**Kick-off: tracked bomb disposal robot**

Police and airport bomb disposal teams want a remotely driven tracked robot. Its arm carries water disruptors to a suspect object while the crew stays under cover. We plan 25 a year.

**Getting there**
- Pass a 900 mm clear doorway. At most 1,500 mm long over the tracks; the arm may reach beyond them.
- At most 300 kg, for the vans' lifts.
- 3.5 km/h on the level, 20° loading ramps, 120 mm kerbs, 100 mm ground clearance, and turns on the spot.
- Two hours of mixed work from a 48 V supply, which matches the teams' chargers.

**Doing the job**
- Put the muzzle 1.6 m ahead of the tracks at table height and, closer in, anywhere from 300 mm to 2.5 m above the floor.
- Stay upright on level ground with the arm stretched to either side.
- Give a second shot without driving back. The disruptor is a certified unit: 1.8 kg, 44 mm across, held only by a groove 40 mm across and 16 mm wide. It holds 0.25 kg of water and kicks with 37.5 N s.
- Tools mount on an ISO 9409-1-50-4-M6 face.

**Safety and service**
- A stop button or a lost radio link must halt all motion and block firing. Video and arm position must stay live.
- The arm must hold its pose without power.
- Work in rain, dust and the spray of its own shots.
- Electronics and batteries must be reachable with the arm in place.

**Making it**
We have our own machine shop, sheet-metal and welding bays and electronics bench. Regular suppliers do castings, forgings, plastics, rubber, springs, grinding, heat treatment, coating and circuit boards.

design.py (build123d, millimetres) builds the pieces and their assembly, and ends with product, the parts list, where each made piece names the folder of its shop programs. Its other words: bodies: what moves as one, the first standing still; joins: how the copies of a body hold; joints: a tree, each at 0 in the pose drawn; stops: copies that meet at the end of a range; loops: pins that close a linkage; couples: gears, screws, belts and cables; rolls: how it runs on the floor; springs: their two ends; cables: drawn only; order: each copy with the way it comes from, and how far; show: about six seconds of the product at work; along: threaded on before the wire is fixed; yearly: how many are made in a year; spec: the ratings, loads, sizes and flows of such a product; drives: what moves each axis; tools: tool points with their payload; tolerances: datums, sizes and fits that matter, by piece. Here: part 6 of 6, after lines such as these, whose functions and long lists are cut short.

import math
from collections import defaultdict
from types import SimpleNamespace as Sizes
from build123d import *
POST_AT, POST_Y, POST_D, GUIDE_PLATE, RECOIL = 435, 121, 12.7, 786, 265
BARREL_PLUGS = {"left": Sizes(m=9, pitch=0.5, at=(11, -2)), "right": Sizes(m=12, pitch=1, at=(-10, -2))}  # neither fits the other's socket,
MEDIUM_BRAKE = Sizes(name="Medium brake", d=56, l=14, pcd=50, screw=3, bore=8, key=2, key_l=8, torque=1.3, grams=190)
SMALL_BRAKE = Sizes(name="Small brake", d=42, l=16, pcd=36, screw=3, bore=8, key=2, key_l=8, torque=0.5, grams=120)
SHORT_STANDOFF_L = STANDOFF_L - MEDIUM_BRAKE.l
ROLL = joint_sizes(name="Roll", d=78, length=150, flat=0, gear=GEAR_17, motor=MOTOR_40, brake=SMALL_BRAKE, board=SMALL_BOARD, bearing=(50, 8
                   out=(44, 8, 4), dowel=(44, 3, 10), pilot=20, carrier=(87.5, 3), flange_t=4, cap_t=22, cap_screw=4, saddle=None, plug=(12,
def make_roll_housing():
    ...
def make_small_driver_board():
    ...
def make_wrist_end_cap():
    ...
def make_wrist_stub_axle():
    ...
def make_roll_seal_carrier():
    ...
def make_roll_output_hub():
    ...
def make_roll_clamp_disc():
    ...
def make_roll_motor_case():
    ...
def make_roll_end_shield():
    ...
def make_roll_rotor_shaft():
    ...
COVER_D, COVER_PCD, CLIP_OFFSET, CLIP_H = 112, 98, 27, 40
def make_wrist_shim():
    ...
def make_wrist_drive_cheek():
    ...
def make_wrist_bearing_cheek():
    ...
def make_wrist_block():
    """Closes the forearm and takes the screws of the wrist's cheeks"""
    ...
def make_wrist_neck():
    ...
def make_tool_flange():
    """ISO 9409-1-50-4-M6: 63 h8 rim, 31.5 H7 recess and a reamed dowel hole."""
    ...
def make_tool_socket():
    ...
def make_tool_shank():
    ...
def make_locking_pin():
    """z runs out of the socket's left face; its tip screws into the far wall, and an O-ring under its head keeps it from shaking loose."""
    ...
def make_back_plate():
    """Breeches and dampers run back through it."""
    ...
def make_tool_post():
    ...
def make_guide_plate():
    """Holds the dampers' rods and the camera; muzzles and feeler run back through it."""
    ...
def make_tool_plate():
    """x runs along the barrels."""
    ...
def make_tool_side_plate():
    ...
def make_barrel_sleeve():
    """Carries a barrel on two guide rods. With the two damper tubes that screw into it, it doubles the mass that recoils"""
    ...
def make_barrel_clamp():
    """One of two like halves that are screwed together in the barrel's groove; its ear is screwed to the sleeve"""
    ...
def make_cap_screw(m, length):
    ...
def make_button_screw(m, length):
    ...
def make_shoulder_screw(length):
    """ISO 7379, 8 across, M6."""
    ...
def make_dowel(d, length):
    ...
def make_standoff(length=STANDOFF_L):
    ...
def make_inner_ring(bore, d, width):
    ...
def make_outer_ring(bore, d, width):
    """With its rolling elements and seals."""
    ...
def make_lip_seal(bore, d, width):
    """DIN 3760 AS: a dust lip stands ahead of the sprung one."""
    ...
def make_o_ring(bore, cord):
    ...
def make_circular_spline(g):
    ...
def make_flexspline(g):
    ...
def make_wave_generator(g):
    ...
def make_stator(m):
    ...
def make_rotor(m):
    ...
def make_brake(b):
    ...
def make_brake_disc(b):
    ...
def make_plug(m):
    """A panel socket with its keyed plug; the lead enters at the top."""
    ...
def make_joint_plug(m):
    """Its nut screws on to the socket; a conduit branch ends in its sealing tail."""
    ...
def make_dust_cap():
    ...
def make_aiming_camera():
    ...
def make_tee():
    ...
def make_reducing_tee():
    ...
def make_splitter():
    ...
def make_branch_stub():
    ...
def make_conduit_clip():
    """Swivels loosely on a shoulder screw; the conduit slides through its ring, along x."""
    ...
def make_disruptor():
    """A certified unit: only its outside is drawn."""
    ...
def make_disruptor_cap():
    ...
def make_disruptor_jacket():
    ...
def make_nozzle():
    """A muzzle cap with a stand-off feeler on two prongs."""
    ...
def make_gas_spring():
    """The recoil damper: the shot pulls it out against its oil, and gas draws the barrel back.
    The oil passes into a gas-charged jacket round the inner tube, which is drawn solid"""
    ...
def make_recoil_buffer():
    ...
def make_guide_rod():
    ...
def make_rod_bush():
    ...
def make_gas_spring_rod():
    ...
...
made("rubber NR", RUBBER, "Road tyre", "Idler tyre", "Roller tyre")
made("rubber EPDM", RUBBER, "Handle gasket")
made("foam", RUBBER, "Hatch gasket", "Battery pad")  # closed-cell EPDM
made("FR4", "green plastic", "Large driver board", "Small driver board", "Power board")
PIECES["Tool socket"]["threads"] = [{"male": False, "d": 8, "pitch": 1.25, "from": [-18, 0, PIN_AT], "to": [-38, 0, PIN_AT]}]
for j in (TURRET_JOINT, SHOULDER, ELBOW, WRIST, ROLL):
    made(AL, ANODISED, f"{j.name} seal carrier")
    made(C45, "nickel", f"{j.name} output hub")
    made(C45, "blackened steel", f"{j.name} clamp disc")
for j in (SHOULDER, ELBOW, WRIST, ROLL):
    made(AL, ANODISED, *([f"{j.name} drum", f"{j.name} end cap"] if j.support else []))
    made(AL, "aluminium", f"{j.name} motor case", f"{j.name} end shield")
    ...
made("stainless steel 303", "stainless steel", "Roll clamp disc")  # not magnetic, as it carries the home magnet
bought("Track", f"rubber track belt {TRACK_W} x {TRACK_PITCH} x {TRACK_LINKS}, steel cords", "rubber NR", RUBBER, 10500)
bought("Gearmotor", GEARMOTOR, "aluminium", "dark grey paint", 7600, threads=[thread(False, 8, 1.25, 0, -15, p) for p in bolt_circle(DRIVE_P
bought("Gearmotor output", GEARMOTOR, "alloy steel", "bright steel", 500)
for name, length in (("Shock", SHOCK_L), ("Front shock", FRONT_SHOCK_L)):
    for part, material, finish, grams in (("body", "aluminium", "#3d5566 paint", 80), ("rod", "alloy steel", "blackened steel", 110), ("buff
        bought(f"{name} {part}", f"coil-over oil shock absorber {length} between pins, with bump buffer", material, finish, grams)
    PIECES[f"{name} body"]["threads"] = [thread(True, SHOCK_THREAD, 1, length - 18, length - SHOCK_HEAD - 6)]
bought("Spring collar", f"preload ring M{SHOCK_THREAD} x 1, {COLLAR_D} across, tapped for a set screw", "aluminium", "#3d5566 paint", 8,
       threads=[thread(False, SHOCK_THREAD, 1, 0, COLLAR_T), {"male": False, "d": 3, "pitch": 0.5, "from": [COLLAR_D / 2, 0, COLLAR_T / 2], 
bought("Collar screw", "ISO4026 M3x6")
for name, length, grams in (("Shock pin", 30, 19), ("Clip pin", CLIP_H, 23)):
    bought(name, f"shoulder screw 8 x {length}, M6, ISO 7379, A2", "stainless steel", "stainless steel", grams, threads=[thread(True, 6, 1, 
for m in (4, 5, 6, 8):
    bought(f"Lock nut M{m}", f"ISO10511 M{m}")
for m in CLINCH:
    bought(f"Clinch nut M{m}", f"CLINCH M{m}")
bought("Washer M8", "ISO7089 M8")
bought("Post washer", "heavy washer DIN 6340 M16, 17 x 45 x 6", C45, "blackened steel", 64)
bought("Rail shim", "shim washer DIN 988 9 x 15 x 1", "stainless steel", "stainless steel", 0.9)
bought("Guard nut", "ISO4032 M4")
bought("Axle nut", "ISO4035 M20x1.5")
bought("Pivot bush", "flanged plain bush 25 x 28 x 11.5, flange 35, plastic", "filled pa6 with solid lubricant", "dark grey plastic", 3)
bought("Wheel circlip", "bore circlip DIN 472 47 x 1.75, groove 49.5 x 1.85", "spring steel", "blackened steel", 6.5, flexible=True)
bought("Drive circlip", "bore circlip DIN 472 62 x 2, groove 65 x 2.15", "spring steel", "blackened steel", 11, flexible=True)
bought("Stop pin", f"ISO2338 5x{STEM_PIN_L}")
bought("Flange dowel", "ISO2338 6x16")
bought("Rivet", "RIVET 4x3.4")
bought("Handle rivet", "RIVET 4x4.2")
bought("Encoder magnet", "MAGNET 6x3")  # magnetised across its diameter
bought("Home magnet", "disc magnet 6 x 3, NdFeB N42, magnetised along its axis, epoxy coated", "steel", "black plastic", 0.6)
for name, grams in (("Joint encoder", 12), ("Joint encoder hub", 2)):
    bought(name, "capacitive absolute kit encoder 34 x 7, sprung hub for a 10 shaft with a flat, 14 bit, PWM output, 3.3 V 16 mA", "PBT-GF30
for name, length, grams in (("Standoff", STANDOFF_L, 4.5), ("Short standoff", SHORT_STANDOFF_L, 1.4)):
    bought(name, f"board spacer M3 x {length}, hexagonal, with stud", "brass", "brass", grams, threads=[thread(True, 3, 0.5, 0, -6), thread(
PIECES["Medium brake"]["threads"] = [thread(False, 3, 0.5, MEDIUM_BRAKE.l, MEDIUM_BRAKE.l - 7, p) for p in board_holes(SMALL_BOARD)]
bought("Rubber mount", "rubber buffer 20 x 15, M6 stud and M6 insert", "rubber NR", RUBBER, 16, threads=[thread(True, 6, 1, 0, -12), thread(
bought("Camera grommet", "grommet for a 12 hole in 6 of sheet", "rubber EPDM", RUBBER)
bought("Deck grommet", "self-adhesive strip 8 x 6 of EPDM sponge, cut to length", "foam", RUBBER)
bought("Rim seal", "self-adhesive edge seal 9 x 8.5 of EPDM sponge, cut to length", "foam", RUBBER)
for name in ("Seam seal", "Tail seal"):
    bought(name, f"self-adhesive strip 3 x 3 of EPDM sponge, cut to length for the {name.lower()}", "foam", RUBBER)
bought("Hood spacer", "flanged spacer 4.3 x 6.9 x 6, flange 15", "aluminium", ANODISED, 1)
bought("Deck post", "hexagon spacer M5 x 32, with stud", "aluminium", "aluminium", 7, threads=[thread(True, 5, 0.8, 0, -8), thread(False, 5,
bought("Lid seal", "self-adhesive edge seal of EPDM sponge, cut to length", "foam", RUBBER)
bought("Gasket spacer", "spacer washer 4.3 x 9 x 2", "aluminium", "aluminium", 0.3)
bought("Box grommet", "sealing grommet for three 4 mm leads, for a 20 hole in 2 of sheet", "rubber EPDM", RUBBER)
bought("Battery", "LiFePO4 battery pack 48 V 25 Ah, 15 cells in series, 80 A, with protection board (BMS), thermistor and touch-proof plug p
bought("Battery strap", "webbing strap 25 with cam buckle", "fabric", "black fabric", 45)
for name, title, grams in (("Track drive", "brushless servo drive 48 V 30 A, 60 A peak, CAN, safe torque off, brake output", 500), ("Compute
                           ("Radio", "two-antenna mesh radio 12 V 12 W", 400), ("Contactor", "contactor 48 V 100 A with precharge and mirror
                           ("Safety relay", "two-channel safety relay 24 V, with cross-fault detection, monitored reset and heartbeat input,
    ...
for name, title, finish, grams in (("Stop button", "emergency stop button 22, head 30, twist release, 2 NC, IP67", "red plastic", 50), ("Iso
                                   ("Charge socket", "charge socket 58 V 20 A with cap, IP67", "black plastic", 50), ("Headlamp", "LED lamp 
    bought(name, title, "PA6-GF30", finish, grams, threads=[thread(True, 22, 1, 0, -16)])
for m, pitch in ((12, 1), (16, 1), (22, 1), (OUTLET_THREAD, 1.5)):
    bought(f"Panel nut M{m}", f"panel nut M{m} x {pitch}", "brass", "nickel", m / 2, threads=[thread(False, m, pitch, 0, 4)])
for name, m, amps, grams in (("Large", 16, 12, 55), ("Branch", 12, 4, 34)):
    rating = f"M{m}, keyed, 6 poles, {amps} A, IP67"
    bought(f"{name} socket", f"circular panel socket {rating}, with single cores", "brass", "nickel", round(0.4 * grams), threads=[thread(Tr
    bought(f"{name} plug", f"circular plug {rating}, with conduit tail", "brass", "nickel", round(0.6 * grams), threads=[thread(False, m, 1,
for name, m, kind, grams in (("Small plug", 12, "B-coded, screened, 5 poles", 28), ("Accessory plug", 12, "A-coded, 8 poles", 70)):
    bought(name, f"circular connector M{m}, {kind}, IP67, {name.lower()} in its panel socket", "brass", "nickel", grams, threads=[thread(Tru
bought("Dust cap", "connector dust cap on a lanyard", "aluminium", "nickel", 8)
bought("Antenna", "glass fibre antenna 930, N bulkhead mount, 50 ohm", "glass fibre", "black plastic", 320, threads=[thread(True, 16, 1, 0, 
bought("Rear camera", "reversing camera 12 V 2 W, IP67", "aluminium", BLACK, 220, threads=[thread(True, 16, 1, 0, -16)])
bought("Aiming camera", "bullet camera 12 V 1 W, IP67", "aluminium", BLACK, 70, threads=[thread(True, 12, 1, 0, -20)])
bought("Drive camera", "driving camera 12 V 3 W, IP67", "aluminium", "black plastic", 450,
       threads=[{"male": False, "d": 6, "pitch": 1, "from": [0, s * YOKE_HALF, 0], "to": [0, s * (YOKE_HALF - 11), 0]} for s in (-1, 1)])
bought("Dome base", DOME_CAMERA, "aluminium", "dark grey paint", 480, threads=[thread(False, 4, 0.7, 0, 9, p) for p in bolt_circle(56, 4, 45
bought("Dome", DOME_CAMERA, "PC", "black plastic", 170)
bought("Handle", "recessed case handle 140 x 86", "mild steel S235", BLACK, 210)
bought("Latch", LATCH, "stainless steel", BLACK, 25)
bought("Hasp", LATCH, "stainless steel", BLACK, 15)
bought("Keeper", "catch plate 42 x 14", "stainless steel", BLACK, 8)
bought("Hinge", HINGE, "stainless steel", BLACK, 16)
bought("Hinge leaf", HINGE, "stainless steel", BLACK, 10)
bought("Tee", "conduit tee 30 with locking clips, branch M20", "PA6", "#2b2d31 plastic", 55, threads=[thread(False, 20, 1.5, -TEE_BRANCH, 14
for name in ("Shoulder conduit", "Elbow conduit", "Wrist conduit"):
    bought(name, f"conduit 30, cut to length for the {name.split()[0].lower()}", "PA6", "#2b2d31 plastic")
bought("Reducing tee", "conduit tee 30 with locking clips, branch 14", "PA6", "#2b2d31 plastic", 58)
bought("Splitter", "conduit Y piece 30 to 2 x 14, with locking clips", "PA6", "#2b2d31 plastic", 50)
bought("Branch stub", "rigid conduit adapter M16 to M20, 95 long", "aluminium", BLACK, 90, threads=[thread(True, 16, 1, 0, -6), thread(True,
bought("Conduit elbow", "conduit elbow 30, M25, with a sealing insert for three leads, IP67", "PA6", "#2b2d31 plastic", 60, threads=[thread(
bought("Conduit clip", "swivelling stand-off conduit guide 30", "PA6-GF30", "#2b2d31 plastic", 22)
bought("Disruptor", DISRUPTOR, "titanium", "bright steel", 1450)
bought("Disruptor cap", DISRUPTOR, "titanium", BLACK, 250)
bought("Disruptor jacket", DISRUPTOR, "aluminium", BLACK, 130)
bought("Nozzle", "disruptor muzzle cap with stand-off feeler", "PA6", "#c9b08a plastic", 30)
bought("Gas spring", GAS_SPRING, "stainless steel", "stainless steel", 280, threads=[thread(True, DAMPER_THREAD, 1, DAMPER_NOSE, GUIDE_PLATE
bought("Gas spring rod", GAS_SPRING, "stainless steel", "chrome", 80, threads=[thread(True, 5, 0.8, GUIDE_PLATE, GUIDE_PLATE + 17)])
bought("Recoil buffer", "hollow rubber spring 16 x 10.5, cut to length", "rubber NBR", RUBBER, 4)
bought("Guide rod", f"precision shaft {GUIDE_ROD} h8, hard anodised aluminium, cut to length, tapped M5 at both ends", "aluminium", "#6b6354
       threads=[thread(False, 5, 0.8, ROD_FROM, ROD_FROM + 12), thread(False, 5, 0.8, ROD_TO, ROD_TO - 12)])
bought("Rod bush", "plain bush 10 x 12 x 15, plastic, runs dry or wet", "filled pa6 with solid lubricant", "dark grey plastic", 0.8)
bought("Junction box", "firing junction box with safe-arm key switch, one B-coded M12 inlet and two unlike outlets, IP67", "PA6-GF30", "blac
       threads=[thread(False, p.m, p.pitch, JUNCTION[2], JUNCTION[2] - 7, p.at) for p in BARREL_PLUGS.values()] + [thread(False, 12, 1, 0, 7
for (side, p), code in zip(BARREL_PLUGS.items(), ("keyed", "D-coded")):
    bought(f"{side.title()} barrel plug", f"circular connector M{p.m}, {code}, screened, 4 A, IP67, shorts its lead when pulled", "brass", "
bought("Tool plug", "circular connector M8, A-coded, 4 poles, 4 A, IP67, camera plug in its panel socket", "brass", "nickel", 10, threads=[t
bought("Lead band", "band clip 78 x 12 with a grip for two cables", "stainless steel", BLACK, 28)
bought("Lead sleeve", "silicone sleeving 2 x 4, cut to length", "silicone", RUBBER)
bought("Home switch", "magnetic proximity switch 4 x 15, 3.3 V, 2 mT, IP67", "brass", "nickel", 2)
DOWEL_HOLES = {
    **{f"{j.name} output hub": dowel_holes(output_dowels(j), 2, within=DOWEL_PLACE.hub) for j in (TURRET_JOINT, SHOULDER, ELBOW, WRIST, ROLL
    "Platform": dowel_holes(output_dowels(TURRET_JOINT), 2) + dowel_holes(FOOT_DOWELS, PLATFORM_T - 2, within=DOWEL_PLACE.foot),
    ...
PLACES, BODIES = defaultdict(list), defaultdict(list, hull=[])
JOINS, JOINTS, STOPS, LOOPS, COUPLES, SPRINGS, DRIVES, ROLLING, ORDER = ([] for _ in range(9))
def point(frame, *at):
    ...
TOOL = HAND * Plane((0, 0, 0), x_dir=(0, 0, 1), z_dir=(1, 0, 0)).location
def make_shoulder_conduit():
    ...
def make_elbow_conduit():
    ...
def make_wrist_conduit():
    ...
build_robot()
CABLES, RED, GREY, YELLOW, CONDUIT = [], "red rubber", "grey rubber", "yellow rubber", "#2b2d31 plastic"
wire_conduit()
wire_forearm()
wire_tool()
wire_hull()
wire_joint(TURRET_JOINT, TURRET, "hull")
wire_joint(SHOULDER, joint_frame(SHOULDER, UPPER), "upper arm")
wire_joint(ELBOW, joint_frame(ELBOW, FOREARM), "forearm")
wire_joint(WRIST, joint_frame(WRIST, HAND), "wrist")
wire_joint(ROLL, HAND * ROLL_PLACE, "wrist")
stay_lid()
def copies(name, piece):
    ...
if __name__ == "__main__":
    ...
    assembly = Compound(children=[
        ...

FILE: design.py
        *copies("Medium brake", make_brake(MEDIUM_BRAKE)),  # Medium brake
        *copies("Medium brake disc", make_brake_disc(MEDIUM_BRAKE)),  # Medium brake disc
        *copies("Cap screw M3x14", make_cap_screw(3, 14)),  # Cap screw M3x14
        *copies("Short standoff", make_standoff(SHORT_STANDOFF_L)),  # Short standoff
        *copies("Small driver board", make_small_driver_board()),  # Small driver board
        *copies("O-ring 86x1.5", make_o_ring(86, 1.5)),  # O-ring 86x1.5
        *copies("Wrist end cap", make_wrist_end_cap()),  # Wrist end cap
        *copies("Cap screw M4x10", make_cap_screw(4, 10)),  # Cap screw M4x10
        *copies("Wrist neck", make_wrist_neck()),  # Wrist neck
        *copies("Cap screw M5x20", make_cap_screw(5, 20)),  # Cap screw M5x20
        *copies("Wrist block", make_wrist_block()),  # Wrist block
        *copies("Wrist shim", make_wrist_shim()),  # Wrist shim
        *copies("Dowel 8x24", make_dowel(8, 24)),  # Dowel 8x24
        *copies("Wrist drive cheek", make_wrist_drive_cheek()),  # Wrist drive cheek
        *copies("Cap screw M5x14", make_cap_screw(5, 14)),  # Cap screw M5x14
        *copies("Wrist bearing cheek", make_wrist_bearing_cheek()),  # Wrist bearing cheek
        *copies("Wrist stub axle", make_wrist_stub_axle()),  # Wrist stub axle
        *copies("Roll rotor shaft", make_roll_rotor_shaft()),  # Roll rotor shaft
        *copies("Roll rotor", make_rotor(ROLL.motor)),  # Roll rotor
        *copies("Bearing 6800 inner ring", make_inner_ring(10, 19, 5)),  # Bearing 6800 inner ring
        *copies("Bearing 6800 outer ring", make_outer_ring(10, 19, 5)),  # Bearing 6800 outer ring
        *copies("Roll motor case", make_roll_motor_case()),  # Roll motor case
        *copies("Roll stator", make_stator(ROLL.motor)),  # Roll stator
        *copies("Roll wave generator", make_wave_generator(ROLL.gear)),  # Roll wave generator
        *copies("Roll housing", make_roll_housing()),  # Roll housing
        *copies("Roll output hub", make_roll_output_hub()),  # Roll output hub
        *copies("Crossed rollers 50x80x13 inner ring", make_inner_ring(50, 80, 13)),  # Crossed rollers 50x80x13 inner ring
        *copies("Crossed rollers 50x80x13 outer ring", make_outer_ring(50, 80, 13)),  # Crossed rollers 50x80x13 outer ring
        *copies("Roll clamp disc", make_roll_clamp_disc()),  # Roll clamp disc
        *copies("Roll seal carrier", make_roll_seal_carrier()),  # Roll seal carrier
        *copies("Seal 55x70x8", make_lip_seal(55, 70, 8)),  # Seal 55x70x8
        *copies("O-ring 80x1", make_o_ring(80, 1)),  # O-ring 80x1
        *copies("Button screw M5x6", make_button_screw(5, 6)),  # Button screw M5x6
        *copies("Roll flexspline", make_flexspline(ROLL.gear)),  # Roll flexspline
        *copies("Roll circular spline", make_circular_spline(ROLL.gear)),  # Roll circular spline
        *copies("Cap screw M3x16", make_cap_screw(3, 16)),  # Cap screw M3x16
        *copies("Roll end shield", make_roll_end_shield()),  # Roll end shield
        *copies("Cap screw M3x70", make_cap_screw(3, 70)),  # Cap screw M3x70
        *copies("Small brake", make_brake(SMALL_BRAKE)),  # Small brake
        *copies("Small brake disc", make_brake_disc(SMALL_BRAKE)),  # Small brake disc
        *copies("Lead band", make_lead_band()),  # Lead band
        *copies("O-ring 68.5x1.5", make_o_ring(68.5, 1.5)),  # O-ring 68.5x1.5
        *copies("Tool flange", make_tool_flange()),  # Tool flange
        *copies("Flange dowel", make_dowel(6, 16)),  # Flange dowel
        *copies("Tool socket", make_tool_socket()),  # Tool socket
        *copies("Cap screw M6x40", make_cap_screw(6, 40)),  # Cap screw M6x40
        *copies("Back plate", make_back_plate()),  # Back plate
        *copies("Guide rod", make_guide_rod()),  # Guide rod
        *copies("Recoil buffer", make_recoil_buffer()),  # Recoil buffer
        *copies("Disruptor", make_disruptor()),  # Disruptor
        *copies("Disruptor cap", make_disruptor_cap()),  # Disruptor cap
        *copies("Disruptor jacket", make_disruptor_jacket()),  # Disruptor jacket
        *copies("Barrel clamp", make_barrel_clamp()),  # Barrel clamp
        *copies("Cap screw M5x25", make_cap_screw(5, 25)),  # Cap screw M5x25
        *copies("Barrel sleeve", make_barrel_sleeve()),  # Barrel sleeve
        *copies("Rod bush", make_rod_bush()),  # Rod bush
        *copies("Cap screw M6x30", make_cap_screw(6, 30)),  # Cap screw M6x30
        *copies("Gas spring", make_gas_spring()),  # Gas spring
        *copies("Gas spring rod", make_gas_spring_rod()),  # Gas spring rod
        *copies("Guide plate", make_guide_plate()),  # Guide plate
        *copies("Aiming camera", make_aiming_camera()),  # Aiming camera
        *copies("Nozzle", make_nozzle()),  # Nozzle
        *copies("Tool plate", make_tool_plate()),  # Tool plate
        *copies("Tool side plate", make_tool_side_plate()),  # Tool side plate
        *copies("Tool post", make_tool_post()),  # Tool post
        *copies("Button screw M5x12", make_button_screw(5, 12)),  # Button screw M5x12
        *copies("Tool shank", make_tool_shank()),  # Tool shank
        *copies("Tool plug", make_plug(8)),  # Tool plug
        *copies("O-ring 10x1", make_o_ring(10, 1)),  # O-ring 10x1
        *copies("Locking pin", make_locking_pin()),  # Locking pin
        *copies("Junction box", make_junction_box()),  # Junction box
        *copies("Cap screw M4x40", make_cap_screw(4, 40)),  # Cap screw M4x40
        *copies("Left barrel plug", make_plug(BARREL_PLUGS["left"].m)),  # Left barrel plug
        *copies("Right barrel plug", make_plug(BARREL_PLUGS["right"].m)),  # Right barrel plug
        *copies("Conduit clip", make_conduit_clip()),  # Conduit clip
        *copies("Clip pin", make_shoulder_screw(CLIP_H)),  # Clip pin
        *copies("Branch stub", make_branch_stub()),  # Branch stub
        *copies("Tee", make_tee()),  # Tee
        *copies("Shoulder conduit", make_shoulder_conduit()),  # Shoulder conduit
        *copies("Reducing tee", make_reducing_tee()),  # Reducing tee
        *copies("Elbow conduit", make_elbow_conduit()),  # Elbow conduit
        *copies("Wrist conduit", make_wrist_conduit()),  # Wrist conduit
        *copies("Splitter", make_splitter()),  # Splitter
        *copies("Large plug", make_joint_plug(16)),  # Large plug
        *copies("Branch plug", make_joint_plug(12)),  # Branch plug
        *copies("Dust cap", make_dust_cap()),  # Dust cap
    ])

product = {
    "name": "Tracked bomb disposal robot",
    "yearly": 25,

    "pieces": PIECES,
    "tolerances": {name: {"general": "ISO 2768-mK", "features": holes} for name, holes in DOWEL_HOLES.items()},
    "bodies": BODIES,
    "joins": JOINS,
    "joints": JOINTS,
    "stops": STOPS,
    "loops": LOOPS,
    "couples": COUPLES,
    "springs": SPRINGS,
    "rolls": {"along": [-1, 0, 0], "wheels": ROLLING, "driven_by": "left road wheel 2"},
    # With the arm level, weight asks 455 N m of the shoulder (rated 523), 201 of the elbow (250) and 80 of the wrist (87).
    "drives": DRIVES,
    # The arm's load is the tool, which is drawn (12.3 kg with its coupling); the water in both barrels comes on top of it.
    "tools": [{"on": "Guide plate-1", "at": point(TOOL, 0, 0, GUIDE_PLATE), "payload_kg": 0.5}],
    # 48 V battery rail, 80 A: two packs in parallel, main fuse, isolator, and the ground bar for all returns (16 mm2).
    # The charge socket joins between main fuse and isolator, over 20 A in the fuse block; each converter has 5 A there, and the standby line 3 A.
    # 48 V drive rail, behind two contactors in series: two track drives (30 A each, 10 mm2) and, over 30 A and 4 mm2, the power board.
    # The joints take 13.8 A rated and 28 A at peak, each over its own fuse, pin and pair of cores: 10 A and 1 mm2 for turret, shoulder and elbow, 3 A and 0.34 mm2 for wrist and roll.
    # 48 V standby, ahead of the contactors: the joints' logic and, through the safety relay as the SAFE line, their brakes (1.2 A) and gate drivers' enable.
    # 24 V, 6 A, from the logic converter: the safety relay, and through it both contactor coils and the tool interlock.
    # The stop button's two contacts are the relay's two channels, and the radio gives it a heartbeat. Button, operator or a lost link drops contactors, SAFE,
    # the track drives' torque and the interlock, so every brake falls in even while a motor feeds back. Only the operator's reset, sent by the computer, closes it again.
    # 12 V, 8 A, from the video converter: computer, radio, cameras, and the lamps over the power board's switch.
    # Each gear motor has a power lead and an encoder and brake lead to its track drive; the drives hang on the computer's CAN bus.
    # Each joint's driver board feeds its stator and brake and reads the rotor's angle. Shoulder, elbow and wrist also read the encoders on their stub axles;
    # turret and roll find their zero at a home switch and count rotor turns, also through a stop. The turret has its own lead;
    # shoulder, elbow, wrist and roll are reached by the conduit and its branches. Dome and aiming camera are plugged into the forearm's A-coded sockets.
    # The firing circuits share no cable, plug or box with any supply: they run from the interlock, screened and B-coded, to the key switch in the tool's junction box, which stands at safe while anyone is at the barrels.
    "cables": CABLES,
    "order": ORDER,
    "show": [
        {"move": {"left track": 150, "right track": 150}, "seconds": 1.2},
        {"move": {"shoulder": -20, "elbow": -30, "wrist": -30, "turret": 40}, "seconds": 1.5},
        {"move": {"turret": 0, "shoulder": 70, "elbow": -70, "wrist": -40, "wrist roll": 180}, "seconds": 2},
        {"move": {"left recoil": -RECOIL}, "seconds": 0.2},
        {"move": {"left recoil": 0}, "seconds": 0.5},
        {"move": {"shoulder": 0, "elbow": 0, "wrist": 0, "wrist roll": 0}, "seconds": 1.5},
    ],
    "spec": {"grams": 216000, "volts": 48, "run_hours": 2},
}
